Subject: 3 inch knife gate valve for stock and slurry lines

We supply small pulp mills and waste-water works. They need a hand-worked 3 inch knife gate valve that still shuts when fibre and grit lie in its way. We expect to sell 1,500 a year, at a middle price.

It goes between ASME B16.5 class 150 pipe flanges, with 50.8 mm from face to face (MSS SP-81). The pipe side has four 5/8-11 UNC bolts on a 152.4 mm circle and 127 mm raised faces. Fitters use soft gaskets and about 90 N m. They must be able to take away either pipe while the valve stays on the other.

The medium is watery, pH 5 to 9, up to 50 °C, and eats bare iron. Pressure is 10.3 bar, always from the same side, and shut must mean drop-tight. We shell test at 15.5 bar and accept neither a leak nor yielded metal. Open, we need a clear round way of at least 55 mm.

One person works it several times a day with no more than 250 N at the rim, in 20 turns or fewer, clockwise to close. Now and then somebody will pull with 400 N, which must do no harm. It must stay where it is left, and show from a distance how far it is open.

Leaks to the outside must be curable with the line running. The seat must be renewable with hand tools, without glue, once the valve is out of the line. Some valves stand outdoors.

Please keep it under 16 kg and 600 mm overall at its tallest. Nothing may reach more than 120 mm from the handwheel's axis, as valves stand side by side.

The maker has an ordinary valve shop with turning, milling, grinding, drilling, welding and painting. It buys from iron, steel and bronze foundries, investment casters, forges, fabricators, plate cutters, rubber and plastics moulders, and fastener stockists.

---

## What the line does to the valve

The seal sits at about 70 mm diameter, so line pressure pushes the gate with 1.03 MPa × π × 35² = 4.0 kN. At a friction of 0.3 that resists sliding with 1.2 kN. With packing, rubber and fibre I allow 3 kN of stem thrust, to be tested.

The 400 N pull acts at the rim's centre, 93 mm out: 37 N m. With fresh grease (friction 0.10) this becomes about 9 kN of thrust, the worst load for the whole drive.

## Choices that shape the valve

| Question | Options | Decision |
|---|---|---|
| Keep stock off iron | Solid stainless body; rubber-lined iron; iron round a welded stainless shell | Stainless shell. A solid body puts dear metal into flanges that stay dry; a moving knife and grit would cut a rubber lining |
| Join to the pipes | Through bolts; tapped flanges | Tapped. Through bolts would free both pipes at once |
| Drive | Turning stem with its thread at the gate; rising stem in a turning nut | Rising. It shows the opening and keeps the thread out of the stock; its 560 mm fits within 600 |
| Seat | Metal; bonded rubber; trapped rubber | Trapped rubber. Metal will not stay drop-tight in grit, and bonded rubber cannot be renewed by hand |

## Squeezing past the pipe bolts

The bolt circle puts each upper bolt 53.9 mm to the side of the stem's axis, with its inner edge at 45.9 mm. The liner's end walls reach 45 mm, so 0.9 mm remains. The bolts run out in windows of the dry chest.

This limits the liner. Its passage is 85 × 8 mm, with 4 mm side walls but only 2.5 mm end walls, and thicker ends would meet the bolts.

The upper holes have about 12 mm of thread and the lower ones 18 mm, in a hub that ties the flanges. At 90 N m a bolt pulls 90 / (0.2 × 0.0159) = 28 kN. I estimate stripping at 110 kN. No bolt may enter more than 18 mm.

## Cutting fibre without cutting the rubber

The gate is 82 mm wide and 6 mm thick. As a simply supported disc of 35 mm radius it bends to 1.24 × 1.03 × (35/6)² = 43 MPa.

Its tip has a 30° bevel 4 mm deep on the inlet side, a 0.5 mm land, and a lead-in 1.5 mm deep on the seat side. The rubber stands 1 mm above its retainer, so the lead-in passes over it. The inlet bore widens from 78 to 85 mm at the passage, so solids pushed by the bevel can wash out.

At the end of travel the bevel meets two jams, which press the gate onto the seat. The gate has 0.4 mm of play between retainer and top guide. The 5 mm rubber is therefore squeezed by 0.6 to 1.0 mm, or 12 to 20 per cent. The steel retainer then takes the load: 4.0 kN over 335 mm² is 12 MPa from line pressure alone. At 9 kN of thrust the jams add up to 9 / tan 30° = 16 kN, mostly at the bottom; that stress is still to be worked out.

## A thread that locks and is not slow

| Thread on 1 inch bar | Turns for 77 mm | Result |
|---|---|---|
| 8 per inch | 24 | Too slow |
| 5 per inch, single | 15.2 | 4° lead angle; locks even at friction 0.10 |
| 5 per inch, double | 7.6 | 8°; the thread itself no longer locks at friction 0.10, so only the collar's friction would hold the gate |

The single thread wins. It is left-handed, because the nut turns and the stem does not.

At friction 0.15, 3 kN needs about 8 N m in the thread and 10 N m at the collar. That is 18 N m, or 190 N on a 203 mm wheel. A 150 mm wheel would need 270 N.

## Leaks cured from the side

Three layers of packing lie round the gate over a scraping wiper. The yoke's legs stand before the gate's two faces, so both gland nuts are open to a spanner. The gland's bar has 22 mm left above the body.

## Pieces and how they are made

| Piece | Material | Process, and what it asks |
|---|---|---|
| Body | Ductile iron | Sand cast with one core, turned, milled, tapped; 1.2° draft, fillets, 2 mm stock; painted after welding |
| Liner | Duplex stainless steel 2205 | Investment cast over a ceramic core; box and boss milled; seat cut after welding, so weld distortion does not reach it |
| Seat ring, inlet ring | 316 | Investment cast, turned; lead-ins for pressing |
| Seat rubber | Nitrile | Moulded; parting at the back keeps flash off the bead |
| Seat retainer | 316 | Turned from tube |
| Gate | 316 | Cut from 1/4 inch plate, ground, edges milled |
| Wiper | TPU | Injection moulded |
| Gland | Cast steel | Investment cast to size, painted |
| Clip | 304 | Investment cast solid, then slit and drilled |
| Stem | 304 | Turned from 1 inch bar |
| Stem nut | Phosphor bronze | Turned, threaded; grooves milled |
| Thrust washers | Acetal | Cut from sheet |
| Yoke | Ductile iron | Sand cast with one core, milled, drilled |
| Handwheel | Cast iron | Sand cast, faced, bored, drilled |
| Nameplate | 304 | Cut from sheet, tumbled |

At 1,500 a year, patterns and moulds pay for the shaped pieces, while bar, tube and plate suit the plain ones. Packing, bolts, nuts, gland washers, spring pins, grease nipple and drive screws are bought.

## Order of assembly

1. Drop the liner into the body, press in both rings, and weld each to the liner round its bore. Cut the seat, passivate the seams, paint.
2. Slide the rubber down the gate passage into its groove and tap the retainer in through the inlet. Then fit gate, wiper, packing and gland.
3. Weld stem to clip and bolt the clip to the gate. Screw on the stem nut and add the lower thrust washer.
4. Bolt on the yoke. Add the upper washer, wheel and two cross pins, then nipple and nameplate.

## Check against the brief

| Target | Verdict |
|---|---|
| Flange interface, 50.8 mm | Met |
| Either pipe removable | Met: each face has its own tapped holes |
| 90 N m on pipe bolts | To be tested. I estimate that iron beside the upper bolts starts to yield near 100 N m, where the gate's play also closes by 0.16 mm. That is 31 kN a bolt; greased threads (0.15) would pull 38 kN at 90 N m. So the iron there must grow, or the buyer must be asked for a lower torque on greased bolts |
| Stock, pH 5 to 9, 50 °C | To be tested; only stainless, rubber and plastics are wetted |
| Drop-tight at 10.3 bar | To be tested |
| Shuts through fibre and grit | To be tested in stock, against the 3 kN allowed |
| 15.5 bar, no leak or yield | To be tested. The liner's end walls reach an estimated 190 to 295 MPa, and duplex yields at about 415: 295 / 415 = 71 per cent at most. Leakage to be tested too |
| 55 mm clear way | Met: 63 mm, with the gate's tip 4.5 mm clear |
| 250 N at the rim | To be tested; 190 N estimated |
| 20 turns, clockwise to close | Met: 15.2 |
| 400 N pull | To be tested at jams and seat. At 9 kN the stem's neck bears 32 MPa and the yoke bolts 61 MPa |
| Stays put | Met by the lead angle |
| Shows its opening | Met: the stem's top stands 9 mm above the rim when shut and 86 mm when open. A stem 40 mm shorter would start 31 mm below the rim's top, and from the side would show only the later part of the travel |
| Leaks cured in service | Met: nuts reachable, 22 mm of room under the gland's bar |
| Seat renewed by hand | To be tested; the retainer taps in and out |
| Outdoors | To be tested; the steel gland and yoke bolts are the weak spot, and need stainless steel or a heavier coating before release |
| 16 kg | Met: 14.5 kg |
| 600 mm | Met: 560 mm open, 483 mm shut |
| 120 mm from the axis | Met: 101.5 mm |
| Middle price | Not costed |

The fixed bolt circle leaves no room for thicker ends round an 82 mm gate. In 316, which yields at 205 MPa, the liner would give a little in its first shell test, and the brief allows none. It is therefore cast in duplex stainless steel. This is dearer, and its welds to the 316 rings still need trials of their own.

design.py (build123d, millimetres) builds the pieces and their assembly, and ends with product, the parts list, where each made piece names the folder of its shop programs. Its other words: bodies: what moves as one, the first standing still; joins: how the copies of a body hold; joints: a tree, each at 0 in the pose drawn; stops: copies that meet at the end of a range; couples: gears, screws, belts and cables; order: each copy with the way it comes from, and how far; show: about six seconds of the product at work; stands: false if it is held, hung or bolted down; mounted: what a wall, door or bench holds; yearly: how many are made in a year; spec: the ratings, loads, sizes and flows of such a product; lead: screwed in along its way.

FILE: design.py
"""Knife gate valve, 3 inch, lug style, with rising stem, rubber seat and an iron body lined with stainless steel.

The valve's own frame: origin in the middle of the port, Z along the stem, Y along the pipe toward the seat.
"""
from math import cos, radians, sin, tan

from build123d import *


# Pipe faces: ASME B16.5 class 150, NPS 3, tapped 5/8-11 UNC through each flange; face to face to MSS SP-81
FLANGE_R, FACE_R, BOLT_CIRCLE_R = 190.5 / 2, 127 / 2, 152.4 / 2
FACE_Y, RAISED = 50.8 / 2, 1.6
FLANGE_Y = FACE_Y - RAISED
LUG_D, LUG_PITCH, LUG_DRILL, LUG_DEPTH = 25.4 * 5 / 8, 25.4 / 11, 13.5, 18
LUG_X = BOLT_CIRCLE_R * cos(radians(45))

# Sand castings: draft, machining stock on faces and on bolt seats, inside corners
DRAFT, STOCK, SEAT_STOCK, BLEND = 1.2, 2, 1.6, 3
SLOPE = tan(radians(DRAFT))
WAX_STOCK = 1  # on investment castings

# Body
FLANGE_FLAT, FLANGE_EDGE, GAP_Y, GAP_BLEND, BOSS_Z = 89.5, 1, 10.5, 5, 16
HUB_X, HUB_CORNER, TIE_X = 66, 12, 60  # the hub ties the flanges together, round the lower pipe bolts and beside the upper ones
WINDOW_X, WINDOW_H = 41, 20  # the upper taps and pipe bolts run out in windows of the chest
ARROW_L, ARROW_W, ARROW_H = 22, 14, 1.5  # flow arrow on the far boss, pointing to the seat
CHEST_X, CHEST_Y, FLARE_Z = 51.5, 18.5, 90
PAD_Z, PAD_T, WEB_X = 128, 7, 26
RIB_T, RIB_Z, RIB_Y = 10, 105, 54
NUT_SEAT_X, NUT_SEAT_Y, NUT_SEAT_R = 71, 50, 30  # back-faced under the pads
EAR_X, EAR_Z, EAR_T = 81, 114, 10
EAR_R = 12  # round ears swing in the lathe
FORK_X, FORK_W, HEAD_W, HEAD_H = 65, 13, 19, 9
BORE_R, BORE_LEAD, RECESS_R = 95 / 2, 1.5, FACE_R + 0.8  # seats of the two rings, whose flanges clear the recess's round corner
CORE_PLAY, POCKET_PLAY = 1.5, 0.1  # round the liner: in the cored chest, and in the milled pocket that backs its box

# Liner: it drops into the chest, and both rings are welded to it, so that the medium touches no iron
SLOT_L, SLOT_W, END_T, SIDE_T, LINER_EDGE = 85, 8, 2.5, 4, 1  # gate passage and its walls
SLOT_R, LINER_X, LINER_Y = SLOT_L / 2, SLOT_L / 2 + END_T, SLOT_W / 2 + SIDE_T
BOSS_Y, SOCKET_Y, SOCKET_R = 11, 8.8, SLOT_R + 0.3  # the boss behind the seat centres the liner in a socket of the seat ring
BOX_L, BOX_W, BOX_DEPTH, BOX_T = 95, 19, 28, 3  # packing box
BOX_Z = PAD_Z - BOX_DEPTH
POCKET_L, POCKET_W, POCKET_DEPTH = BOX_L + 2 * (BOX_T + POCKET_PLAY), BOX_W + 2 * (BOX_T + POCKET_PLAY), BOX_DEPTH + BOX_T + 0.5
JAM_R, JAM_X, JAM_W = 35.5, 22, 14  # two jams
GUIDE_Z, GUIDE_R = 40, 10  # the top guide keeps the gate on the upper arc of the seat

# Yoke
FOOT_X, FOOT_Y, FOOT_R, FOOT_T, FOOT_HOLE, SEAT_X = 50, 46, 12, 7, 9, 39
YOKE_H, YOKE_X, BRIDGE_Z, SHOULDER_Z, NECK_Z = 186, 30, 160, 162, 180
LEG_Y, LEG_LEAN, LEG_T, LEG_EDGE = 53.5, 6, 14, 2
LEG_WEB, CHANNEL_X = 7, 23.5  # hollow of the legs
YOKE_HUB_R, SHOULDER_R = 28, 48
THRUST_Z, THRUST_R = 159, 25.5  # thrust face under the hub
NIPPLE_Z, NIPPLE_D = 172, 8
PLATE_L, PLATE_W, PLATE_T, PLATE_CORNER, PLATE_Z = 98, 24, 0.8, 1, 74
PLATE_HOLES, PLATE_HOLE = 88, 3.2
TACK_D, TACK_L, TACK_HOLE = 2.75, 6.4, 2.65  # drive screw No. 4, drawn plain at the middle of its flutes

# Gate
GATE_R, GATE_T, GATE_L = 41, 6, 190
STROKE, OPENING = 77, 36
WEDGE = 0.1  # travel after the bevel has met the jams, which take up the gate's play
BEVEL, BEVEL_DEPTH, BEVEL_R = 30, 4, 48.5  # knife edge
LEAD_IN, LEAD_IN_R = 1.5, GATE_R + 0.5  # deeper than the rubber stands proud, so that the edge passes over it
BEVEL_X, BEVEL_Z, BEVEL_RUN = GATE_R - BEVEL_R, BEVEL_DEPTH - GATE_T / 2, 1 / tan(radians(BEVEL))
CLIP_HOLES, CLIP_HOLE_Z, CLIP_HOLE = 20, 12, 8.5  # two M8 bolts through clip and gate

# Seat ring and inlet ring
PORT_R, STEP_R, STEP_DEPTH, LIP_R, RING_EDGE = 32, 44, 6.5, 2, 0.5
RING_T, RING_FIT, RING_LEAD = 3, 0.09, 1.5  # pressed in up to their flanges
INLET_R = 39  # bore of 3 inch standard pipe; it widens to the floor of the gate passage, so that solids wash out

# Renewable seat: the rubber's foot lies under a lip of the liner, and the retainer locks it there and bears the gate
GATE_PLAY = 0.2  # to the retainer and to the top guide
SEAT_Y = GATE_T / 2 + GATE_PLAY
SEAT_R, SEAT_H, SEAT_DEPTH = 33.5, 5, 4  # seat rubber
BEAD_R, BEAD_TAPER, GROOVE_R = 1, 13, 37.5  # its bead, in a groove that leaves it room to bulge
TOE_R, TOE_T, TOE_PLAY = 39.5, 2, 0.3  # its foot and the groove for it
RETAINER_R, RETAINER_L, RETAINER_EDGE = PORT_R - 0.5, 6, 0.2  # it stands into the port, where a drift can knock it out
RETAINER_FIT, RETAINER_LEAD = 0.08, 0.5  # tapped in up to the floor of its bore

# Packing and gland
WIPER_T, WIPER_LIP, WIPER_GRIP = 2, 1, 0.3  # its lip presses on the gate and scrapes it
BRAID, LAYERS, SQUEEZE = 6.5, 3, 0.4  # packing as the gland has squeezed it
GLAND_Z, GLAND_T, GLAND_Y, GLAND_X, GLAND_WASHER_T = 150, 12, 16, 68, 3
GLAND_PLAY, GLAND_SLOT, GLAND_HOLE = 0.4, 1, 14  # play in the box, round the gate and round the bolts
NOSE_L = GLAND_Z - (BOX_Z + WIPER_T + LAYERS * BRAID)

# Stem and nut: 1-5 Acme, left hand, so that clockwise closes
STEM_D, LEAD, FLANK, ROOT_PLAY, BACKLASH = 25.4, 25.4 / 5, 29 / 2, 0.25, 0.12
STEM_L, NECK_D, NECK_L, STEM_CHAMFER = 190, 19, 8, 2  # its top stands above the rim even when shut, to show the opening
SPIGOT_D, SPIGOT_L, SPIGOT_PLAY = 14, 7, 0.4  # locates the clip for welding
CLIP_X, CLIP_Y, CLIP_HEAD, CLIP_L, CLIP_BOSS_R, CLIP_SLOT = 21, 8, 8, 24, 14, GATE_T + 0.1
COLLAR_R, COLLAR_T = 24, 9
SLEEVE_R, SLEEVE_PLAY, NUT_BORE_R, NUT_BORE_L = 20, 0.08, 13.5, 34  # journal and bore of the nut
GREASE_W, GREASE_DEPTH, GREASE_D = 4, 1, 2  # ring groove for the grease, and a hole to the thread
WASHER_R, WASHER_BORE_R, WASHER_T, END_PLAY = 25, SLEEVE_R + 0.2, 3, 0.5

# Handwheel
WHEEL_R, RIM_R, RIM_Z = 203 / 2, 8.5, 53
WHEEL_HUB_R, WHEEL_HUB_H, WHEEL_SIDE, DISH_BELLY = 28, 27, 30, (55, 15)
SPOKE_ROOT, SPOKE_TIP, SPOKE_EDGE, ROOT_BLEND, TIP_BLEND = 15, 6, 3.5, 40, 14
PIN_D, PIN_L, PIN_Y, PIN_Z = 8, 50, SLEEVE_R, 14  # half in the hub and half in the nut
FLUTE_R, FLUTE_DEPTH = PIN_D / 2, 1.5  # two flutes in the nut lead the grease to both thrust washers
PINS = [Location((WHEEL_SIDE - PIN_L / 2 - 2, y, PIN_Z), (0, 90, 0)) for y in (PIN_Y, -PIN_Y)]
WHEEL_ANGLE = 66

# Heights on the stem's axis
GATE_TOP = OPENING + GATE_L
STEM_Z = GATE_TOP + CLIP_HEAD
NUT_Z = PAD_Z + THRUST_Z - WASHER_T - COLLAR_T
WHEEL_Z = PAD_Z + YOKE_H + WASHER_T + END_PLAY
NUT_L, GREASE_Z = WHEEL_Z + WHEEL_HUB_H - NUT_Z, PAD_Z + NIPPLE_Z - NUT_Z
FLUTE_Z = COLLAR_T + FLUTE_R + 0.5, PAD_Z + YOKE_H - NUT_Z

TILT = 9.4
LIFT = (WHEEL_R - RIM_R) * cos(radians(TILT)) + RIM_R - (WHEEL_Z + RIM_Z) * sin(radians(TILT))
POSE = Pos(0, 0, LIFT) * Rot(0, TILT, 0) * Plane((0, 0, 0), x_dir=(0, -1, 0), z_dir=(-1, 0, 0)).location
PORT = Plane((0, 0, 0), x_dir=(0, 0, -1), z_dir=(0, 1, 0))  # the gate's plane; x is the way it closes
LEG_FACE = Plane((0, LEG_Y - PLATE_Z * tan(radians(LEG_LEAN)), PLATE_Z),
                 x_dir=(0, -sin(radians(LEG_LEAN)), cos(radians(LEG_LEAN))),
                 z_dir=(0, cos(radians(LEG_LEAN)), sin(radians(LEG_LEAN))))

FAR = 120  # cuts run out to here
BASE = (Align.CENTER, Align.CENTER, Align.MIN)
TOP = (Align.CENTER, Align.CENTER, Align.MAX)
CUT, KEEP = Mode.SUBTRACT, Mode.INTERSECT


def corners(sketch, *points):
    """The sketch's corners that lie nearest to these points."""
    return [sketch.vertices().sort_by_distance((*p, 0))[0] for p in points]


def extrude_drafted(way, amount, angle=DRAFT, mode=Mode.ADD):
    """Extrudes the open sketch this way, and drafts its walls from the sketch's plane."""
    prism = extrude(amount=amount, dir=way, mode=Mode.PRIVATE).solid()
    start, *walls, _ = prism.faces().sort_by(Axis((0, 0, 0), way))
    add(prism.draft(walls, Plane(start.center(), z_dir=way), angle), mode=mode)


def hollow_corner(part, edge):
    """True where two faces meet in a sharp inside corner."""
    normals = [face.normal_at(edge @ 0.5) for face in part.faces() if edge in face.edges()]
    a, b = normals[0], normals[-1]
    return a.dot(b) < 0.9 and part.is_inside(edge @ 0.5 + 0.2 * (a - b))


def body_casting():
    """With stock, before coring. Parted on the plane of stem and pipe."""
    top = PAD_Z + STOCK + EAR_X * SLOPE
    under = PAD_Z - PAD_T - SEAT_STOCK - (FOOT_X + FOOT_R) * SLOPE
    flare = [(CHEST_X, FLARE_Z), (EAR_X, EAR_Z)]
    sill, lintel = LUG_X - WINDOW_H / 2, LUG_X + WINDOW_H / 2
    with BuildPart() as gap:  # between the flanges, round the hub, the side boss and the chest
        with BuildSketch(Plane.XZ) as outside:
            window = [(CHEST_X, lintel + 0.5), (WINDOW_X, lintel), (WINDOW_X, sill), (TIE_X, sill - 1)]
            boss = [(HUB_X, BOSS_Z - 2), (FAR, BOSS_Z - 4), (FAR, 4 - BOSS_Z), (HUB_X, 2 - BOSS_Z)]
            Polygon((-10, -FAR), (2 * FLANGE_R, -FAR), (2 * FLANGE_R, FLANGE_R), (CHEST_X, FLANGE_R), *window, *boss, (HUB_X, -HUB_X), (-10, -HUB_X - 2), align=None)
            fillet(corners(outside, window[0], window[-1]), BLEND)
            fillet(corners(outside, *window[1:3], boss[0], boss[-1]), GAP_BLEND + 1)
            fillet(corners(outside, (HUB_X, -HUB_X)), HUB_CORNER)
        extrude(amount=CHEST_Y, both=True)
        with BuildSketch(Plane.YZ.offset(FAR)):
            Rectangle(2 * (GAP_Y + FAR * SLOPE), 3 * FAR)
        extrude_drafted((-1, 0, 0), 2 * FAR, mode=KEEP)
        fillet([e for f in gap.faces() if abs(f.normal_at().Y) > 0.99 for e in f.edges()], GAP_BLEND)
        split(bisect_by=Plane.YZ)
    with BuildPart() as flanges:
        with BuildSketch(Plane.YZ) as section:
            with Locations((0, FLANGE_FLAT)):
                Rectangle(2 * (FLANGE_Y + STOCK + FLANGE_R * SLOPE), 2 * FAR, align=(Align.CENTER, Align.MAX))
            Rectangle(2 * CHEST_Y, 2 * BOX_Z)
            fillet(corners(section, (CHEST_Y, FLANGE_FLAT), (-CHEST_Y, FLANGE_FLAT)), BLEND)
        extrude_drafted((1, 0, 0), FLANGE_R + 1)
        mirror(about=Plane.YZ)
        with BuildSketch(Plane.YZ) as rim:
            Rectangle(2 * (FLANGE_Y + 5), FLANGE_R, align=(Align.CENTER, Align.MIN))
            chamfer(rim.vertices().group_by(Axis.Y)[-1], FLANGE_EDGE + 5)
        revolve(axis=Axis.Y, mode=KEEP)
        add([gap.part, gap.part.mirror(Plane.YZ)], mode=CUT)
    with BuildPart() as pad:
        with BuildSketch(Plane.XY.offset(under)) as plan:
            end, inner, outer = FOOT_X + FOOT_R, FOOT_Y - FOOT_R, FOOT_Y + FOOT_R
            Polygon((0, 0), (WEB_X, 0), (WEB_X, inner - 1), (end, inner), (end, outer - 0.5), (0, outer + 1), align=None)
            fillet(corners(plan, (end, inner), (end, outer)), FOOT_R - 1)
            fillet(corners(plan, (WEB_X, inner)), 2 * BLEND)
            mirror(about=Plane.XZ)
        extrude(amount=top - under)
        with BuildSketch(Plane.YZ), Locations((0, (top + under) / 2)):
            Rectangle(2 * FAR, top - under)
        extrude_drafted((1, 0, 0), end + 1, mode=KEEP)
        with BuildSketch(Plane.YZ) as rib:
            Polygon((0, RIB_Z), (RIB_Y - 10, RIB_Z), (RIB_Y, under + 2), (0, under + 2), align=None)
            fillet(corners(rib, (RIB_Y - 10, RIB_Z)), 15)
            mirror(about=Plane.YZ)
        extrude_drafted((1, 0, 0), RIB_T / 2, 3)
    with BuildPart() as casting:
        with BuildSketch(Plane.YZ), Locations((0, top)):  # chest, flaring out to the ears
            Rectangle(2 * CHEST_Y, top - lintel - 2 * BLEND, align=(Align.CENTER, Align.MAX))
        extrude_drafted((1, 0, 0), EAR_X + 1)
        with BuildSketch(Plane.XZ) as outline:
            Polygon((0, 0), (CHEST_X, 0), *flare, (EAR_X, top - 1), (0, top + 1), align=None)
            fillet(corners(outline, *flare), 2 * BLEND)
            fillet(corners(outline, (EAR_X, top)), EAR_R)
        extrude(amount=CHEST_Y + 1, both=True, mode=KEEP)
        with BuildPart(mode=CUT) as pocket:  # for a gland bolt's head, between two ribs
            with BuildSketch(Plane.YZ.offset(EAR_X + 1)), Locations((0, PAD_Z - EAR_T - STOCK)):
                RectangleRounded(HEAD_W - 2 * SEAT_STOCK, 40, BLEND + 1, align=(Align.CENTER, Align.MAX))
            extrude_drafted((-1, 0, 0), EAR_X - FORK_X + HEAD_W / 2)
            fillet(pocket.faces().sort_by(Axis.X)[0].edges(), BLEND)
        add(pad.part)
        fillet([e for e in casting.edges() if 0 < e.center().X < WEB_X + 1 and RIB_Z - 1 < e.center().Z < PAD_Z and hollow_corner(casting.part, e)], BLEND)
        mirror(about=Plane.YZ)
        add(flanges.part)
        with BuildSketch(Plane.YZ.offset(1 - FLANGE_R)):  # flow arrow
            Polygon((-ARROW_L / 2, -ARROW_W / 5), (0, -ARROW_W / 5), (0, -ARROW_W / 2), (ARROW_L / 2, 0),
                    (0, ARROW_W / 2), (0, ARROW_W / 5), (-ARROW_L / 2, ARROW_W / 5), align=None)
        extrude_drafted((-1, 0, 0), ARROW_H + 1, 10)
    return casting.part


def chest_core():
    """The room through which the liner and its boss drop in."""
    with BuildPart() as core:
        with BuildSketch() as section, Locations((0, (BOSS_Y - LINER_Y) / 2)):
            Rectangle(2 * (LINER_X + CORE_PLAY), BOSS_Y + LINER_Y + 2 * CORE_PLAY)
            fillet(section.vertices().group_by(Axis.Y)[-1], 2 * BLEND)
            fillet(section.vertices().group_by(Axis.Y)[0], BLEND)
        extrude(amount=BOX_Z - 1)
    return core.part


def make_body():
    floor = FACE_Y - RING_T
    with BuildPart() as body:
        add(body_casting())
        add(chest_core(), mode=CUT)
        with BuildSketch(Plane.YZ):  # flange faces, ring seats and their lead-ins
            Polygon((0, 0), (0, BORE_R), (floor - BORE_LEAD, BORE_R), (floor, BORE_R + BORE_LEAD * tan(radians(30))), (floor, RECESS_R),
                    (FLANGE_Y, RECESS_R), (FLANGE_Y, FLANGE_R + 1), (FAR, FLANGE_R + 1), (FAR, 0), align=None)
            mirror(about=Plane.YZ)
        revolve(axis=Axis.Y, mode=CUT)
        with Locations(Plane.XZ.offset(FLANGE_Y), Plane.ZX.offset(FLANGE_Y)), PolarLocations(BOLT_CIRCLE_R, 4, 45):
            Cylinder(LUG_D / 2, LUG_DEPTH, align=TOP, mode=CUT)
            Cylinder(LUG_DRILL / 2, FLANGE_Y, align=TOP, mode=CUT)
        split(bisect_by=Plane.XY.offset(PAD_Z), keep=Keep.BOTTOM)
        with BuildSketch(Plane.XY.offset(PAD_Z)):
            SlotOverall(POCKET_L, POCKET_W)
        extrude(amount=-POCKET_DEPTH, mode=CUT)
        for z, width, depth in ((PAD_Z, FORK_W, EAR_T), (PAD_Z - EAR_T, HEAD_W, HEAD_H)):  # T-slots for the gland bolts
            with BuildSketch(Plane.XY.offset(z)), GridLocations(2 * FORK_X + FAR, 0, 2, 1):
                SlotCenterToCenter(FAR, width)
            extrude(amount=-depth, mode=CUT)
        with Locations((0, 0, PAD_Z - PAD_T)), GridLocations(2 * NUT_SEAT_X, 2 * NUT_SEAT_Y, 2, 2):  # seats of the yoke nuts
            Cylinder(NUT_SEAT_R, 5, align=TOP, mode=CUT)
        with Locations((0, 0, PAD_Z)), GridLocations(2 * FOOT_X, 2 * FOOT_Y, 2, 2):
            Hole(FOOT_HOLE / 2, PAD_T)
    return body.part


def leg_y(z, inward=0):
    return LEG_Y - inward - z * tan(radians(LEG_LEAN))


def yoke_casting():
    """With stock. Parted between the legs; one core forms the window and the hollow of the legs."""
    low = -STOCK - 2 * FOOT_R * SLOPE
    with BuildPart() as hollow:
        with BuildSketch(Plane.YZ):
            Polygon((-5, -10), (leg_y(-10, LEG_WEB), -10), (leg_y(BRIDGE_Z, LEG_WEB), BRIDGE_Z), (-5, BRIDGE_Z), align=None)
        extrude(amount=YOKE_X, both=True)
        with BuildSketch(Plane.XZ):
            Rectangle(2 * CHANNEL_X, 3 * YOKE_H)
        extrude_drafted((0, 1, 0), LEG_Y, mode=KEEP)
        fillet(hollow.faces().sort_by(Axis.Y)[-1].edges(), BLEND)
    with BuildPart() as casting:
        with BuildSketch(Plane.YZ):
            Polygon((0, 0), (LEG_Y, 0), (leg_y(YOKE_H), YOKE_H), (0, YOKE_H), align=None)
        extrude(amount=YOKE_X + 1, both=True)
        with BuildSketch(Plane.XZ):
            Rectangle(2 * YOKE_X, 3 * YOKE_H)
        extrude_drafted((0, 1, 0), LEG_Y + 1, mode=KEEP)
        fillet(casting.edges().sort_by(SortBy.LENGTH)[-2:], LEG_EDGE)
        with BuildSketch(Plane.YZ) as window:
            Polygon((0, 0), (leg_y(0, LEG_T), 0), (leg_y(BRIDGE_Z, LEG_T), BRIDGE_Z), (0, BRIDGE_Z), align=None)
            fillet(corners(window, (leg_y(BRIDGE_Z, LEG_T), BRIDGE_Z)), BLEND)
        extrude(amount=YOKE_X, both=True, mode=CUT)
        add(hollow.part, mode=CUT)
        with BuildPart():  # foot
            with BuildSketch(Plane.XY.offset(low)), Locations((0, FOOT_Y)):
                SlotCenterToCenter(2 * FOOT_X, 2 * FOOT_R)
            extrude(amount=20)
            with BuildSketch(Plane.XZ.offset(FOOT_R - FOOT_Y)), Locations((0, low)):
                Rectangle(2 * FAR, FOOT_T + SEAT_STOCK + 2 * FOOT_R * SLOPE - low, align=(Align.CENTER, Align.MIN))
            extrude_drafted((0, 1, 0), 2 * FOOT_R + 1, mode=KEEP)
        fillet([e for e in casting.edges() if e.center().Z < 2 * FOOT_T and hollow_corner(casting.part, e)], 2)
        mirror(about=Plane.XZ)
        with BuildSketch(Plane.XZ) as shoulder:  # the legs run into the round hub
            Polygon((0, -10), (FAR, -10), (FAR, SHOULDER_Z), (SHOULDER_R, SHOULDER_Z), (YOKE_HUB_R, NECK_Z), (YOKE_HUB_R, YOKE_H), (0, YOKE_H), align=None)
            fillet(corners(shoulder, (YOKE_HUB_R, NECK_Z)), BLEND)
        revolve(mode=KEEP)
        with BuildSketch(Plane.XZ):  # stock on the hub, and a thrust boss under it
            Polygon((0, THRUST_Z - STOCK), (THRUST_R - 1.5, THRUST_Z - STOCK), (THRUST_R - 0.5, BRIDGE_Z), (YOKE_HUB_R, YOKE_H),
                    (YOKE_HUB_R, YOKE_H + STOCK), (0, YOKE_H + STOCK + 1), align=None)
        revolve()
    return casting.part


def make_yoke():
    with BuildPart() as yoke:
        add(yoke_casting())
        Box(2 * FAR, 2 * FAR, YOKE_H, align=BASE, mode=KEEP)
        with BuildSketch(Plane.XY.offset(FOOT_T)), GridLocations(2 * SEAT_X + FAR, 0, 2, 1):  # seats of the bolt heads
            Rectangle(FAR, 2 * FAR)
        extrude(amount=5, mode=CUT)
        with GridLocations(2 * FOOT_X, 2 * FOOT_Y, 2, 2):
            Hole(FOOT_HOLE / 2, 2 * FOOT_T)
        with Locations((0, 0, THRUST_Z)):
            Cylinder(THRUST_R, 5, align=TOP, mode=CUT)
        Hole(SLEEVE_R)
        with Locations(Plane.YZ * Pos(0, NIPPLE_Z)):
            Cylinder(NIPPLE_D / 2, 2 * YOKE_X, align=BASE, mode=CUT)
        with Locations(LEG_FACE), GridLocations(PLATE_HOLES, 0, 2, 1):
            Hole(TACK_HOLE / 2, LEG_T)
    return yoke.part

def wheel_casting():
    """With stock under the hub. A dish with three windows, inside a round rim."""
    rim = WHEEL_R - RIM_R
    with BuildPart() as casting:
        with BuildSketch(Plane.XZ.rotated((0, 0, 180))):
            with BuildLine():
                belly = ThreePointArc((SLEEVE_R, 1), DISH_BELLY, (rim + 4, RIM_Z - 2))
                Polyline(belly @ 1, (rim + 4, RIM_Z + 6), (SLEEVE_R, WHEEL_HUB_H - 6), belly @ 0)
            make_face()
        revolve()
        with BuildSketch(Plane.XY.offset(-5)) as window:
            Circle(rim - 3)
            with Locations((WHEEL_SIDE, 0)):
                Rectangle(rim, 2 * rim, align=(Align.MIN, Align.CENTER), mode=KEEP)
            with PolarLocations(0, 3, 60):
                Polygon((0, -SPOKE_ROOT), (rim, -SPOKE_TIP), (rim, SPOKE_TIP), (0, SPOKE_ROOT), align=None, mode=CUT)
            add(window.faces().sort_by(SortBy.AREA)[-1], mode=Mode.REPLACE)
            fillet(corners(window, (WHEEL_SIDE, 20), (WHEEL_SIDE, -20)), ROOT_BLEND)
            fillet(corners(window, (rim / 2, rim), (rim / 2, -rim)), TIP_BLEND)
        opening = extrude(amount=RIM_Z + 2 * RIM_R, taper=2, mode=Mode.PRIVATE)
        with PolarLocations(0, 3):
            add(opening, mode=CUT)
        fillet([e for f in casting.faces().sort_by(SortBy.AREA)[-2:] for w in f.inner_wires() for e in w.edges()], SPOKE_EDGE)
        with BuildSketch(Plane.XZ.rotated((0, 0, 180))):
            Polygon((0, -STOCK), (WHEEL_HUB_R - 0.5, -STOCK), (WHEEL_HUB_R, 10), (WHEEL_HUB_R + 1, WHEEL_HUB_H - 2), (WHEEL_HUB_R + 1, WHEEL_HUB_H),
                    (0, WHEEL_HUB_H), align=None)
            with Locations((rim, RIM_Z)):
                Circle(RIM_R)
        revolve()
    return casting.part


def make_handwheel():
    with BuildPart() as wheel:
        add(wheel_casting())
        split(bisect_by=Plane.XY, keep=Keep.TOP)
        Hole(SLEEVE_R)
        with Locations(*PINS):
            Cylinder(PIN_D / 2, 3 * PIN_L, mode=CUT)
    return wheel.part


def make_gate():
    """Flat; the origin is the middle of the round tip, and the seat is on the +z side."""
    face = GATE_T / 2
    with BuildPart() as gate:
        with BuildSketch():
            Circle(GATE_R)
            Rectangle(GATE_L, 2 * GATE_R, align=(Align.MAX, Align.CENTER))
        extrude(amount=face, both=True)
        with BuildSketch(Plane.YZ):  # round edges, for the packing
            SlotOverall(2 * GATE_R, GATE_T)
        extrude(amount=GATE_L, both=True, mode=KEEP)
        for side, r, depth in ((1, LEAD_IN_R, LEAD_IN), (-1, BEVEL_R, BEVEL_DEPTH)):  # lead-in that spares the rubber, and knife bevel
            with BuildSketch(Plane.YZ.offset(GATE_R - r)):
                Polygon((r - (depth + 1) * BEVEL_RUN, side * (face + 1)), (r + BEVEL_RUN, side * (face + 1)), (r + BEVEL_RUN, side * (face - depth - 1)), align=None)
            revolve(axis=Axis((GATE_R - r, 0, 0), (0, 0, 1)), revolution_arc=-180, mode=CUT)
        with Locations((CLIP_HOLE_Z - GATE_L, 0)), GridLocations(0, CLIP_HOLES, 1, 2):
            Hole(CLIP_HOLE / 2)
    return gate.part


def jams():
    """Their faces lie on the cone of the gate's bevel when the valve is shut."""
    with BuildPart() as lugs:
        with BuildSketch(Plane.XY.offset(-LINER_Y)):
            with Locations((SLOT_R, 0)), GridLocations(0, 2 * JAM_X, 1, 2):
                Rectangle(2 * SLOT_R, JAM_W)
            Circle(SLOT_R + 1, mode=KEEP)
            Circle(JAM_R, mode=CUT)
        extrude(amount=LINER_Y + BEVEL_Z + 1)
        with Locations((BEVEL_X, 0, BEVEL_Z + 2)):
            Cone(BEVEL_R - LINER_Y * BEVEL_RUN, BEVEL_R + 2 * BEVEL_RUN, LINER_Y + 2, align=TOP, mode=CUT)
    return lugs.part


def liner_casting():
    """Flat like the gate, with stock on the box, the boss and the top guide; the seat is still solid."""
    with BuildPart() as liner:
        with BuildSketch():
            Circle(LINER_X)
            Rectangle(BOX_Z, 2 * LINER_X, align=(Align.MAX, Align.CENTER))
        extrude(amount=LINER_Y, both=True)
        fillet(liner.edges().filter_by(Plane.XY), LINER_EDGE)
        Cylinder(SLOT_R, BOSS_Y, align=BASE)
        fillet(liner.edges(Select.LAST).filter_by(GeomType.CIRCLE), 0.8 * LINER_EDGE)
        Cylinder(SLOT_R - LINER_EDGE, BOSS_Y + WAX_STOCK, align=BASE)
        with BuildSketch(Plane.YZ.offset(-PAD_Z)):  # packing box
            SlotOverall(BOX_L + 2 * (BOX_T + WAX_STOCK), BOX_W + 2 * (BOX_T + WAX_STOCK))
        extrude(amount=BOX_DEPTH + BOX_T)
        fillet([e for e in liner.edges(Select.LAST) if hollow_corner(liner.part, e)], LINER_EDGE)
        with BuildPart(mode=CUT) as chamber:
            with BuildSketch(Plane.YZ.offset(-PAD_Z)):
                SlotOverall(BOX_L - 2 * WAX_STOCK, BOX_W - 2 * WAX_STOCK)
            extrude(amount=BOX_DEPTH - WAX_STOCK)
            fillet(chamber.faces().sort_by(Axis.X)[-1].edges(), LINER_EDGE)
        with BuildSketch(Plane.YZ):  # gate passage
            RectangleRounded(SLOT_L, SLOT_W, BLEND)
        extrude(amount=-PAD_Z, mode=CUT)
        with Locations((-GUIDE_Z, 0, WAX_STOCK / 2 - SEAT_Y)):
            Cylinder(GUIDE_R, SIDE_T, align=TOP)
        with BuildSketch(Plane.XZ) as port:  # open to the full width of the passage on the inlet side
            Polygon((0, -LINER_Y), (SLOT_R, -LINER_Y), (SLOT_R, SLOT_W / 2), (PORT_R, SLOT_W / 2), (PORT_R, FAR), (0, FAR), align=None)
            fillet(corners(port, (SLOT_R, SLOT_W / 2)), BLEND)
        revolve(mode=CUT)
        add(jams())
    return liner.part


def make_liner():
    back, floor = SEAT_Y + SEAT_DEPTH, SEAT_Y + RETAINER_L
    with BuildPart() as liner:
        add(liner_casting())
        with Locations((0, 0, BOSS_Y)):  # faced, so that the liner just fills the room between the rings
            Cylinder(SLOT_R, WAX_STOCK, align=BASE, mode=CUT)
        with BuildSketch(Plane.YZ.offset(-PAD_Z)):
            Rectangle(FAR, FAR)
            SlotOverall(BOX_L + 2 * BOX_T, BOX_W + 2 * BOX_T, mode=CUT)
        extrude(amount=BOX_DEPTH + BOX_T, mode=CUT)
        with BuildSketch(Plane.YZ.offset(-PAD_Z)):
            SlotOverall(BOX_L, BOX_W)
        extrude(amount=BOX_DEPTH, mode=CUT)
        with Locations((-GUIDE_Z, 0, -SEAT_Y)):
            Cylinder(GUIDE_R + 1, WAX_STOCK, align=BASE, mode=CUT)
        with BuildSketch(Plane.XZ):  # seats of the rubber and the retainer, cut after welding
            Polygon((0, SEAT_Y), (GROOVE_R, SEAT_Y), (GROOVE_R, back - TOE_T), (TOE_R, back - TOE_T), (TOE_R, back), (SEAT_R, back),
                    (SEAT_R, floor), (0, floor), align=None)
        revolve(mode=CUT)
    return liner.part


def ring_outside(end):
    """Half section of a ring's outside, from its inner end: lead-in, press seat and raised face."""
    seat = BORE_R + RING_FIT / 2
    return [(seat - 0.5, end), (seat, end + RING_LEAD),
            (seat, FACE_Y - RING_T), (FACE_R, FACE_Y - RING_T), (FACE_R, FACE_Y - RING_EDGE), (FACE_R - RING_EDGE, FACE_Y)]


def make_seat_ring():
    step = FACE_Y - STEP_DEPTH
    with BuildPart() as ring:
        with BuildSketch(Plane.XZ) as section:
            Polygon(*ring_outside(SOCKET_Y), (STEP_R, FACE_Y), (STEP_R, step), (PORT_R, step),
                    (PORT_R, BOSS_Y), (SOCKET_R, BOSS_Y), (SOCKET_R, SOCKET_Y), align=None)
            fillet(corners(section, (STEP_R, FACE_Y), (STEP_R, step), (PORT_R, step)), LIP_R)
        revolve()
    return ring.part


def make_inlet_ring():
    with BuildPart() as ring:
        with BuildSketch(Plane.XZ):
            Polygon(*ring_outside(LINER_Y), (INLET_R, FACE_Y), (INLET_R, FACE_Y - RING_T), (SLOT_R, LINER_Y), align=None)
        revolve()
    return ring.part


def make_seat_rubber():
    """A tapered bead on a foot, whose flat back lies on z = 0."""
    apex = SEAT_H - BEAD_R + BEAD_R / sin(radians(BEAD_TAPER))
    half = (apex - TOE_T) * tan(radians(BEAD_TAPER))
    with BuildPart() as rubber:
        with BuildSketch(Plane.XZ) as section:
            Polygon((SEAT_R, TOE_T), (SEAT_R + 2 * half, TOE_T), (SEAT_R + half, apex), align=None)
            fillet(section.vertices().sort_by(Axis.Y)[-1], BEAD_R)
            with Locations((SEAT_R, 0)):
                Rectangle(TOE_R - TOE_PLAY - SEAT_R, TOE_T, align=(Align.MIN, Align.MIN))
        revolve()
    return rubber.part


def retainer_outside():
    """Half section of the retainer's outside, from the face that bears the gate over the press seat to its tip."""
    seat = SEAT_R + RETAINER_FIT / 2
    return [(seat - RETAINER_EDGE, 0), (seat, RETAINER_EDGE), (seat, RETAINER_L - RETAINER_LEAD), (seat - RETAINER_LEAD / 2, RETAINER_L)]


def make_seat_retainer():
    with BuildPart() as retainer:
        with BuildSketch(Plane.XZ):
            Polygon(*retainer_outside(), (RETAINER_R, RETAINER_L), (RETAINER_R, RETAINER_EDGE), (RETAINER_R + RETAINER_EDGE, 0), align=None)
        revolve()
    return retainer.part


def packing_ring(thickness, inside, outside):
    with BuildPart() as ring:
        with BuildSketch():
            SlotOverall(BOX_L + 2 * outside, BOX_W + 2 * outside)
            SlotOverall(2 * GATE_R + 2 * inside, GATE_T + 2 * inside, mode=CUT)
        extrude(amount=thickness)
    return ring.part


def make_wiper():
    with BuildPart() as wiper:
        add(packing_ring(WIPER_T, -WIPER_GRIP, 0))
        chamfer(wiper.faces().sort_by(Axis.Z)[-1].inner_wires()[0].edges(), WIPER_T - WIPER_LIP)
    return wiper.part


def make_packing():
    return packing_ring(BRAID, -SQUEEZE, SQUEEZE)


def make_gland():
    """The origin is under the bar, where the nose begins."""
    with BuildPart() as gland:
        with BuildSketch():
            SlotCenterToCenter(2 * GLAND_X, 2 * GLAND_Y)
        extrude(amount=GLAND_T)
        fillet(gland.edges().filter_by(Plane.XY), 1.5)
        with BuildSketch():
            SlotOverall(BOX_L - 2 * GLAND_PLAY, BOX_W - 2 * GLAND_PLAY)
        extrude(amount=-NOSE_L)
        fillet(gland.edges(Select.LAST).group_by(Axis.Z)[-1], 1)
        with BuildSketch():
            SlotOverall(2 * GATE_R + 2 * GLAND_SLOT, GATE_T + 2 * GLAND_SLOT)
        extrude(amount=NOSE_L, both=True, mode=CUT)
        with GridLocations(2 * GLAND_X, 0, 2, 1):
            Hole(GLAND_HOLE / 2)
    return gland.part


def clip_casting():
    """The origin is on the gate's top edge."""
    with BuildPart() as clip:
        with BuildSketch(Plane.XZ) as side:
            with Locations((0, -CLIP_L)):
                Rectangle(2 * CLIP_X, CLIP_L + CLIP_HEAD, align=(Align.CENTER, Align.MIN))
            fillet(side.vertices(), 4)
        extrude(amount=CLIP_Y, both=True)
        with BuildSketch(Plane.XZ):
            Polygon((0, -4), (CLIP_Y - 1, -4), (CLIP_BOSS_R, 3), (CLIP_BOSS_R, CLIP_HEAD), (0, CLIP_HEAD), align=None)
        revolve()
        Cylinder((SPIGOT_D + SPIGOT_PLAY) / 2, CLIP_HEAD, align=BASE, mode=CUT)
    return clip.part


def make_clip():
    with BuildPart() as clip:
        add(clip_casting())
        Box(3 * CLIP_X, CLIP_SLOT, CLIP_L, align=TOP, mode=CUT)
        with Locations(Plane.XZ * Pos(0, -CLIP_HOLE_Z)), GridLocations(CLIP_HOLES, 0, 2, 1):
            Hole(CLIP_HOLE / 2)
    return clip.part


def acme_half(r, out):
    """Half the width of an Acme groove at this radius; out is 1 on the stem and -1 in the nut."""
    return LEAD / 4 + BACKLASH / 2 + out * (r - STEM_D / 2 + LEAD / 4) * tan(radians(FLANK))


def acme_groove(crest, root, first, turns):
    """Turns of a left-hand groove between two radii; the first begins on +x at this height."""
    out = 1 if crest > root else -1
    mouth = crest + 0.3 * out
    with BuildPart() as turn:
        with BuildLine():
            path = Helix(LEAD, LEAD, crest, lefthand=True)
        with BuildSketch(Plane.XZ):
            Polygon(*[(r, side * acme_half(r, out)) for r, side in ((root, -1), (mouth, -1), (mouth, 1), (root, 1))], align=None)
        sweep(path=path, is_frenet=True)
    return [turn.part.moved(Pos(0, 0, first + k * LEAD)) for k in range(turns)]


def make_stem():
    """The origin is on the shoulder that stands on the clip."""
    r, neck = STEM_D / 2, NECK_D / 2
    with BuildPart() as stem:
        with BuildSketch(Plane.XZ):
            Polygon((0, -SPIGOT_L), (SPIGOT_D / 2 - 0.5, -SPIGOT_L), (SPIGOT_D / 2, 0.5 - SPIGOT_L), (SPIGOT_D / 2, 0), (neck, 0),
                    (neck, NECK_L), (r, NECK_L + STEM_CHAMFER), (r, STEM_L - STEM_CHAMFER), (neck, STEM_L), (0, STEM_L), align=None)
        revolve()
        for groove in acme_groove(r, r - LEAD / 2 - ROOT_PLAY, LEAD, int(STEM_L / LEAD)):
            add(groove, mode=CUT)
    return stem.part


def make_stem_nut():
    r, minor = SLEEVE_R - SLEEVE_PLAY / 2, STEM_D / 2 - LEAD / 2
    with BuildPart() as nut:
        with BuildSketch(Plane.XZ):
            Polygon((NUT_BORE_R, 0), (COLLAR_R - 1, 0), (COLLAR_R, 1), (COLLAR_R, COLLAR_T), (r, COLLAR_T), (r, NUT_L - 1), (r - 1, NUT_L),
                    (NUT_BORE_R, NUT_L), (minor, NUT_L - STEM_CHAMFER), (minor, NUT_BORE_L + STEM_CHAMFER), (NUT_BORE_R, NUT_BORE_L), align=None)
            with Locations((r, GREASE_Z)):
                Rectangle(2 * GREASE_DEPTH, GREASE_W, mode=CUT)
        revolve()
        for groove in acme_groove(minor, STEM_D / 2 + ROOT_PLAY, NUT_BORE_L - LEAD / 2, int((NUT_L - NUT_BORE_L) / LEAD) + 2):
            add(groove, mode=CUT)
        with BuildPart(mode=Mode.PRIVATE) as flute:
            with BuildSketch(Plane.XZ), Locations((0, sum(FLUTE_Z) / 2)):
                SlotCenterToCenter(FLUTE_Z[1] - FLUTE_Z[0], 2 * FLUTE_R, rotation=90)
                split(bisect_by=Plane.YZ)
            revolve()
        with PolarLocations(r + FLUTE_R - FLUTE_DEPTH, 2, 90):
            add(flute.part, mode=CUT)
        with Locations(Plane.XZ * Pos(0, GREASE_Z)):
            Cylinder(GREASE_D / 2, SLEEVE_R, align=BASE, mode=CUT)
        with Locations((0, 0, WHEEL_Z - NUT_Z)), Locations(*PINS):  # cross grooves for the wheel's pins
            Cylinder(PIN_D / 2, PIN_L, mode=CUT)
    return nut.part


def washer(bore, outside, thickness):
    with BuildPart() as disc:
        Cylinder(outside / 2, thickness, align=BASE)
        Hole(bore / 2)
    return disc.part


def make_thrust_washer():
    return washer(2 * WASHER_BORE_R, 2 * WASHER_R, WASHER_T)


def make_nameplate():
    with BuildPart() as plate:
        with BuildSketch():
            RectangleRounded(PLATE_L, PLATE_W, PLATE_CORNER)
            with GridLocations(PLATE_HOLES, 0, 2, 1):
                Circle(PLATE_HOLE / 2, mode=CUT)
        extrude(amount=PLATE_T)
    return plate.part


# Bought pieces
def hexagon(flats, height):
    with BuildPart() as head:
        with BuildSketch():
            RegularPolygon(flats / 2, 6, major_radius=False)
        extrude(amount=height)
        with BuildSketch(Plane.XZ):
            Polygon((0, 0), (flats / 2, 0), (flats * 0.6, flats * 0.08), (flats * 0.6, height - flats * 0.08), (flats / 2, height), (0, height), align=None)
        revolve(mode=KEEP)
    return head.part


def make_bolt(d, length, flats, head):
    with BuildPart() as bolt:
        add(hexagon(flats, head))
        Cylinder(d / 2, length, align=TOP)
        chamfer(bolt.edges().sort_by(Axis.Z)[0], 0.6)
    return bolt.part


def make_nut(d, flats, height, insert=0):
    with BuildPart() as nut:
        add(hexagon(flats, height))
        if insert:
            with Locations((0, 0, height)):
                Cone(0.47 * flats, 0.4 * flats, insert, align=BASE)
        Hole(d / 2)
    return nut.part


def make_spring_pin():
    with BuildPart() as pin:
        Cylinder(PIN_D / 2, PIN_L)
        chamfer(pin.edges().filter_by(GeomType.CIRCLE), 0.6)
        Hole(PIN_D / 2 - 1.5)
        Box(PIN_D, 1, PIN_L, align=(Align.MIN, Align.CENTER, Align.CENTER), mode=CUT)
    return pin.part


def make_nipple():
    with BuildPart() as nipple:
        add(hexagon(9, 3))
        with BuildSketch(Plane.XZ) as section:
            Polygon((0, -5.5), (NIPPLE_D / 2, -5.5), (NIPPLE_D / 2, 3), (2.4, 4.5), (2.4, 6), (3.25, 7.5), (2, 10), (0, 10), align=None)
            fillet(corners(section, (3.25, 7.5)), 2)
        revolve()
        Hole(0.9)
    return nipple.part


def make_drive_screw():
    with BuildPart() as screw:
        Cylinder(2.6, 2, align=BASE)
        fillet(screw.edges().sort_by(Axis.Z)[-1], 1.8)
        Cylinder(TACK_D / 2, TACK_L, align=TOP)
    return screw.part


def at(x=0, y=0, z=0):
    return list((POSE * Pos(x, y, z)).position)


def way(x=0, y=0, z=0):
    return [a - b for a, b in zip(at(x, y, z), at())]


def up(z, turn=0):
    """On the stem's axis, at this height."""
    return POSE * Pos(0, 0, z) * Rot(0, 0, turn)


if __name__ == "__main__":
    port, inlet = POSE * PORT.location, POSE * PORT.location * Rot(180, 0, 0)
    plate = up(PAD_Z) * LEG_FACE.location
    feet = [Pos(x, y) for y in (FOOT_Y, -FOOT_Y) for x in (FOOT_X, -FOOT_X)]
    ears = [Pos(x, 0) for x in (GLAND_X, -GLAND_X)]
    clip_holes = [up(GATE_TOP - CLIP_HOLE_Z) * Pos(x, 0) * Rot(-90, 0, 0) for x in (CLIP_HOLES / 2, -CLIP_HOLES / 2)]
    in_mesh = WHEEL_ANGLE + 360 * (NUT_Z + NUT_BORE_L - STEM_Z) / LEAD
    packing, thrust_washer, pin, drive_screw = make_packing(), make_thrust_washer(), make_spring_pin(), make_drive_screw()
    m8_bolt, gland_bolt, gland_washer = make_bolt(8, 30, 13, 5.3), make_bolt(12, 65, 18, 7.5), washer(13, 37, GLAND_WASHER_T)
    m8_nut, clip_nut, m12_nut = make_nut(8, 13, 6.8), make_nut(8, 13, 6.8, insert=2.4), make_nut(12, 18, 10.8)
    assembly = Compound(children=[
        POSE * make_body(),  # Body-1
        port * make_liner(),  # Liner-1
        port * make_seat_ring(),  # Seat ring-1
        inlet * make_inlet_ring(),  # Inlet ring-1
        port * Pos(0, 0, SEAT_Y + SEAT_DEPTH) * Rot(180, 0, 0) * make_seat_rubber(),  # Seat rubber-1
        port * Pos(0, 0, SEAT_Y) * make_seat_retainer(),  # Seat retainer-1
        port * Pos(-OPENING, 0, 0) * make_gate(),  # Gate-1
        up(BOX_Z) * make_wiper(),  # Wiper-1
        *[up(BOX_Z + WIPER_T + k * BRAID) * packing for k in range(LAYERS)],  # Packing
        up(GLAND_Z) * make_gland(),  # Gland-1
        *[up(PAD_Z - EAR_T) * ear * Rot(180, 0, 0) * gland_bolt for ear in ears],  # Gland bolt
        *[up(GLAND_Z + GLAND_T + k * GLAND_WASHER_T) * ear * gland_washer for k in (0, 1) for ear in ears],  # Gland washer
        *[up(GLAND_Z + GLAND_T + 2 * GLAND_WASHER_T) * ear * m12_nut for ear in ears],  # Gland nut
        up(GATE_TOP) * make_clip(),  # Clip-1
        up(STEM_Z, in_mesh) * make_stem(),  # Stem-1
        *[hole * Pos(0, 0, CLIP_Y) * m8_bolt for hole in clip_holes],  # Clip bolt
        *[hole * Rot(180, 0, 0) * Pos(0, 0, CLIP_Y) * clip_nut for hole in clip_holes],  # Clip nut
        up(NUT_Z, WHEEL_ANGLE) * make_stem_nut(),  # Stem nut-1
        *[up(z) * thrust_washer for z in (NUT_Z + COLLAR_T, PAD_Z + YOKE_H)],  # Thrust washer
        up(PAD_Z) * make_yoke(),  # Yoke-1
        *[up(PAD_Z + FOOT_T) * foot * m8_bolt for foot in feet],  # Yoke bolt
        *[up(PAD_Z - PAD_T) * foot * Rot(180, 0, 0) * m8_nut for foot in feet],  # Yoke nut
        up(WHEEL_Z, WHEEL_ANGLE) * make_handwheel(),  # Handwheel-1
        *[up(WHEEL_Z, WHEEL_ANGLE) * hole * pin for hole in PINS],  # Spring pin
        up(PAD_Z + NIPPLE_Z) * Pos(YOKE_X + 0.5, 0) * Rot(0, 90, 0) * make_nipple(),  # Grease nipple-1
        plate * make_nameplate(),  # Nameplate-1
        *[plate * Pos(x, 0, PLATE_T) * drive_screw for x in (-PLATE_HOLES / 2, PLATE_HOLES / 2)],  # Drive screw
    ])

BLUE = "#6fb0d2 paint"
UP, DOWN, SEAT_SIDE, INLET_SIDE, FRONT, BACK = way(z=1), way(z=-1), way(y=1), way(y=-1), way(x=1), way(x=-1)
SHUT, OPEN = -(OPENING + WEDGE) * 360 / LEAD, (STROKE - OPENING) * 360 / LEAD

product = {
    "name": "Knife gate valve, 3 inch",
    "yearly": 1500,

    "pieces": {
        "Body": {"folder": "body", "material": "ductile iron", "finish": BLUE},
        "Liner": {"folder": "liner", "material": "stainless steel 2205", "finish": "stainless steel"},
        "Seat ring": {"folder": "seat_ring", "material": "stainless steel 316", "finish": "stainless steel"},
        "Seat rubber": {"folder": "seat_rubber", "material": "rubber NBR", "finish": "black rubber"},
        "Seat retainer": {"folder": "seat_retainer", "material": "stainless steel 316", "finish": "stainless steel"},
        "Inlet ring": {"folder": "inlet_ring", "material": "stainless steel 316", "finish": "stainless steel"},
        "Gate": {"folder": "gate", "material": "stainless steel 316", "finish": "stainless steel"},
        "Wiper": {"folder": "wiper", "material": "TPU", "finish": "white plastic"},
        "Gland": {"folder": "gland", "material": "cast steel", "finish": "#38353a paint"},
        "Clip": {"folder": "clip", "material": "stainless steel 304", "finish": "stainless steel"},
        "Stem": {"folder": "stem", "material": "stainless steel 304", "finish": "stainless steel"},
        "Stem nut": {"folder": "stem_nut", "material": "phosphor bronze", "finish": BLUE, "inside": "bronze"},
        "Thrust washer": {"folder": "thrust_washer", "material": "acetal (POM)", "finish": "#3c3630 plastic"},
        "Yoke": {"folder": "yoke", "material": "ductile iron", "finish": BLUE,
                 "threads": [{"male": False, "d": NIPPLE_D, "pitch": 1, "from": [YOKE_X, 0, NIPPLE_Z], "to": [SLEEVE_R, 0, NIPPLE_Z]}]},
        "Handwheel": {"folder": "handwheel", "material": "cast iron", "finish": BLUE},
        "Nameplate": {"folder": "nameplate", "material": "stainless steel 304", "finish": "stainless steel"},
        "Packing": {"bought": "braided packing, 7 mm square, PTFE yarn over an EPDM core", "material": "rubber EPDM", "finish": "white plastic", "grams": 14},
        "Gland bolt": {"bought": "ISO4017 M12x65"},
        "Gland washer": {"bought": "ISO7093 M12 large washer", "material": "steel", "finish": "zinc steel", "grams": 22},
        "Gland nut": {"bought": "ISO7719 M12 all-metal lock nut", "material": "steel", "finish": "zinc steel", "grams": 15,
                      "threads": [{"male": False, "d": 12, "pitch": 1.75, "from": [0, 0, 0], "to": [0, 0, 10.8]}]},
        "Clip bolt": {"bought": "ISO4017 M8x30", "material": "stainless steel 316", "finish": "stainless steel"},
        "Clip nut": {"bought": "ISO7040 M8", "material": "stainless steel 316", "finish": "stainless steel"},
        "Yoke bolt": {"bought": "ISO4017 M8x30"},
        "Yoke nut": {"bought": "ISO4032 M8"},
        "Spring pin": {"bought": "ISO8752 8x50 slotted spring pin", "material": "spring steel", "finish": "blackened steel", "grams": 11},
        "Grease nipple": {"bought": "DIN71412 A M8x1 grease nipple", "material": "steel", "finish": "zinc steel", "grams": 4,
                          "threads": [{"male": True, "d": NIPPLE_D, "pitch": 1, "from": [0, 0, 0], "to": [0, 0, -5.5]}]},
        "Drive screw": {"bought": "drive screw with knurled shank, type U, No. 4 x 1/4 in", "material": "stainless steel 304", "finish": "stainless steel", "grams": 0.5},
    },
    "bodies": {
        "frame": ["Body-1"],
        "wheel": ["Handwheel-1", "Stem nut-1", "Spring pin-1", "Spring pin-2"],
        "gate": ["Gate-1", "Clip-1", "Stem-1", "Clip bolt-1", "Clip bolt-2", "Clip nut-1", "Clip nut-2"],
    },
    "joins": [
        ["Seat ring-1", "Body-1", "press"],
        ["Inlet ring-1", "Body-1", "press"],
        *[[ring, "Liner-1", "weld"] for ring in ("Seat ring-1", "Inlet ring-1")],  # a TIG seam round each bore
        ["Seat retainer-1", "Liner-1", "press"],
        ["Stem-1", "Clip-1", "weld"],  # TIG fillet round the neck
        *[[f"Spring pin-{k}", "Handwheel-1", "press"] for k in (1, 2)],
        *[[f"Drive screw-{k}", "Yoke-1", "press"] for k in (1, 2)],
    ],
    "joints": [
        {"name": "wheel", "type": "hinge", "on": "frame", "moves": "wheel", "at": at(z=WHEEL_Z), "axis": UP, "range": [SHUT, OPEN]},
        {"name": "gate", "type": "slide", "on": "frame", "moves": "gate", "at": at(z=PAD_Z), "axis": UP, "range": [-OPENING - WEDGE, STROKE - OPENING]},
    ],
    "couples": [{"follows": "gate", "drive": "wheel", "ratio": LEAD / 360, "between": ["Stem-1", "Stem nut-1"], "left": True}],
    "stops": [
        {"joint": "wheel", "at": SHUT, "between": ["Gate-1", "Liner-1"]},
        {"joint": "wheel", "at": OPEN, "between": ["Clip-1", "Stem nut-1"]},
    ],
    "order": [
        {"put": ["Body-1"]},
        {"put": ["Liner-1"], "from": UP, "travel": 180},
        {"put": ["Seat ring-1"], "from": SEAT_SIDE, "travel": 60},
        {"put": ["Inlet ring-1"], "from": INLET_SIDE, "travel": 60},
        {"put": ["Seat rubber-1"], "path": [way(y=-3.5), way(z=175)]},
        {"put": ["Seat retainer-1"], "from": INLET_SIDE, "travel": 70},
        {"put": ["Gate-1"], "from": UP, "travel": 140},
        {"put": ["Wiper-1"], "from": UP, "travel": 135},
        *[{"put": [f"Packing-{k + 1}"], "from": UP, "travel": 135} for k in range(LAYERS)],
        {"put": ["Gland bolt-1"], "from": FRONT, "travel": 40},
        {"put": ["Gland bolt-2"], "from": BACK, "travel": 40},
        {"put": ["Gland-1"], "from": UP, "travel": 115},
        {"put": ["Gland washer-1", "Gland washer-2"], "from": UP, "travel": 70},
        {"put": ["Gland washer-3", "Gland washer-4"], "from": UP, "travel": 70},
        {"put": ["Gland nut-1", "Gland nut-2"], "from": UP, "travel": 70},
        {"group": "stem", "steps": [
            {"put": ["Clip-1"]},
            {"put": ["Stem-1"], "from": UP, "travel": 20}]},
        {"put": ["@stem"], "from": UP, "travel": 35},
        {"put": ["Clip bolt-1", "Clip bolt-2"], "from": SEAT_SIDE, "travel": 35},
        {"put": ["Clip nut-1", "Clip nut-2"], "from": INLET_SIDE, "travel": 20},
        {"put": ["Stem nut-1"], "from": UP, "travel": 160, "lead": -LEAD, "at": at(z=NUT_Z)},
        {"put": ["Thrust washer-1"], "from": UP, "travel": 150},
        {"put": ["Yoke-1"], "from": UP, "travel": 305},
        {"put": [f"Yoke bolt-{k}" for k in (1, 2, 3, 4)], "from": UP, "travel": 40},
        {"put": [f"Yoke nut-{k}" for k in (1, 2, 3, 4)], "from": DOWN, "travel": 25},
        {"put": ["Thrust washer-2"], "from": UP, "travel": 120},
        {"put": ["Handwheel-1"], "from": UP, "travel": 115},
        {"put": ["Spring pin-1", "Spring pin-2"], "from": way(cos(radians(WHEEL_ANGLE)), sin(radians(WHEEL_ANGLE))), "travel": 130},
        {"put": ["Grease nipple-1"], "from": FRONT, "travel": 20},
        {"put": ["Nameplate-1"], "from": way(*LEG_FACE.z_dir), "travel": 20},
        {"put": ["Drive screw-1", "Drive screw-2"], "from": way(*LEG_FACE.z_dir), "travel": 20},
    ],
    "show": [
        {"move": {"wheel": SHUT}, "seconds": 2},
        {"move": {"wheel": OPEN}, "seconds": 3},
        {"move": {"wheel": 0}, "seconds": 1.5},
    ],
    "stands": False,
    "mounted": ["Body-1"],  # bolted between two pipe flanges
    "spec": {
        "size": [518, 203, 203],
        "grams": 14500,
        "mates": [["Body-1", "PCD 152.4"]],
        "work": [{"drive": "wheel", "by": "arm", "out": "gate", "travel": STROKE, "newtons": 3000}],
        "loads": [{"in": "Liner-1", "bar": 10.3}, {"joint": "wheel", "newton_metres": 37}],  # a hand's full 400 N at the rim; half of it shuts the valve
        "flows": [{"of": "water", "bar": 10.3, "in": at(y=-FACE_Y / 2), "out": at(y=FACE_Y / 2), "open": {"wheel": OPEN}, "shut": {"wheel": SHUT}, "bore": 2 * RETAINER_R}],
    },
}
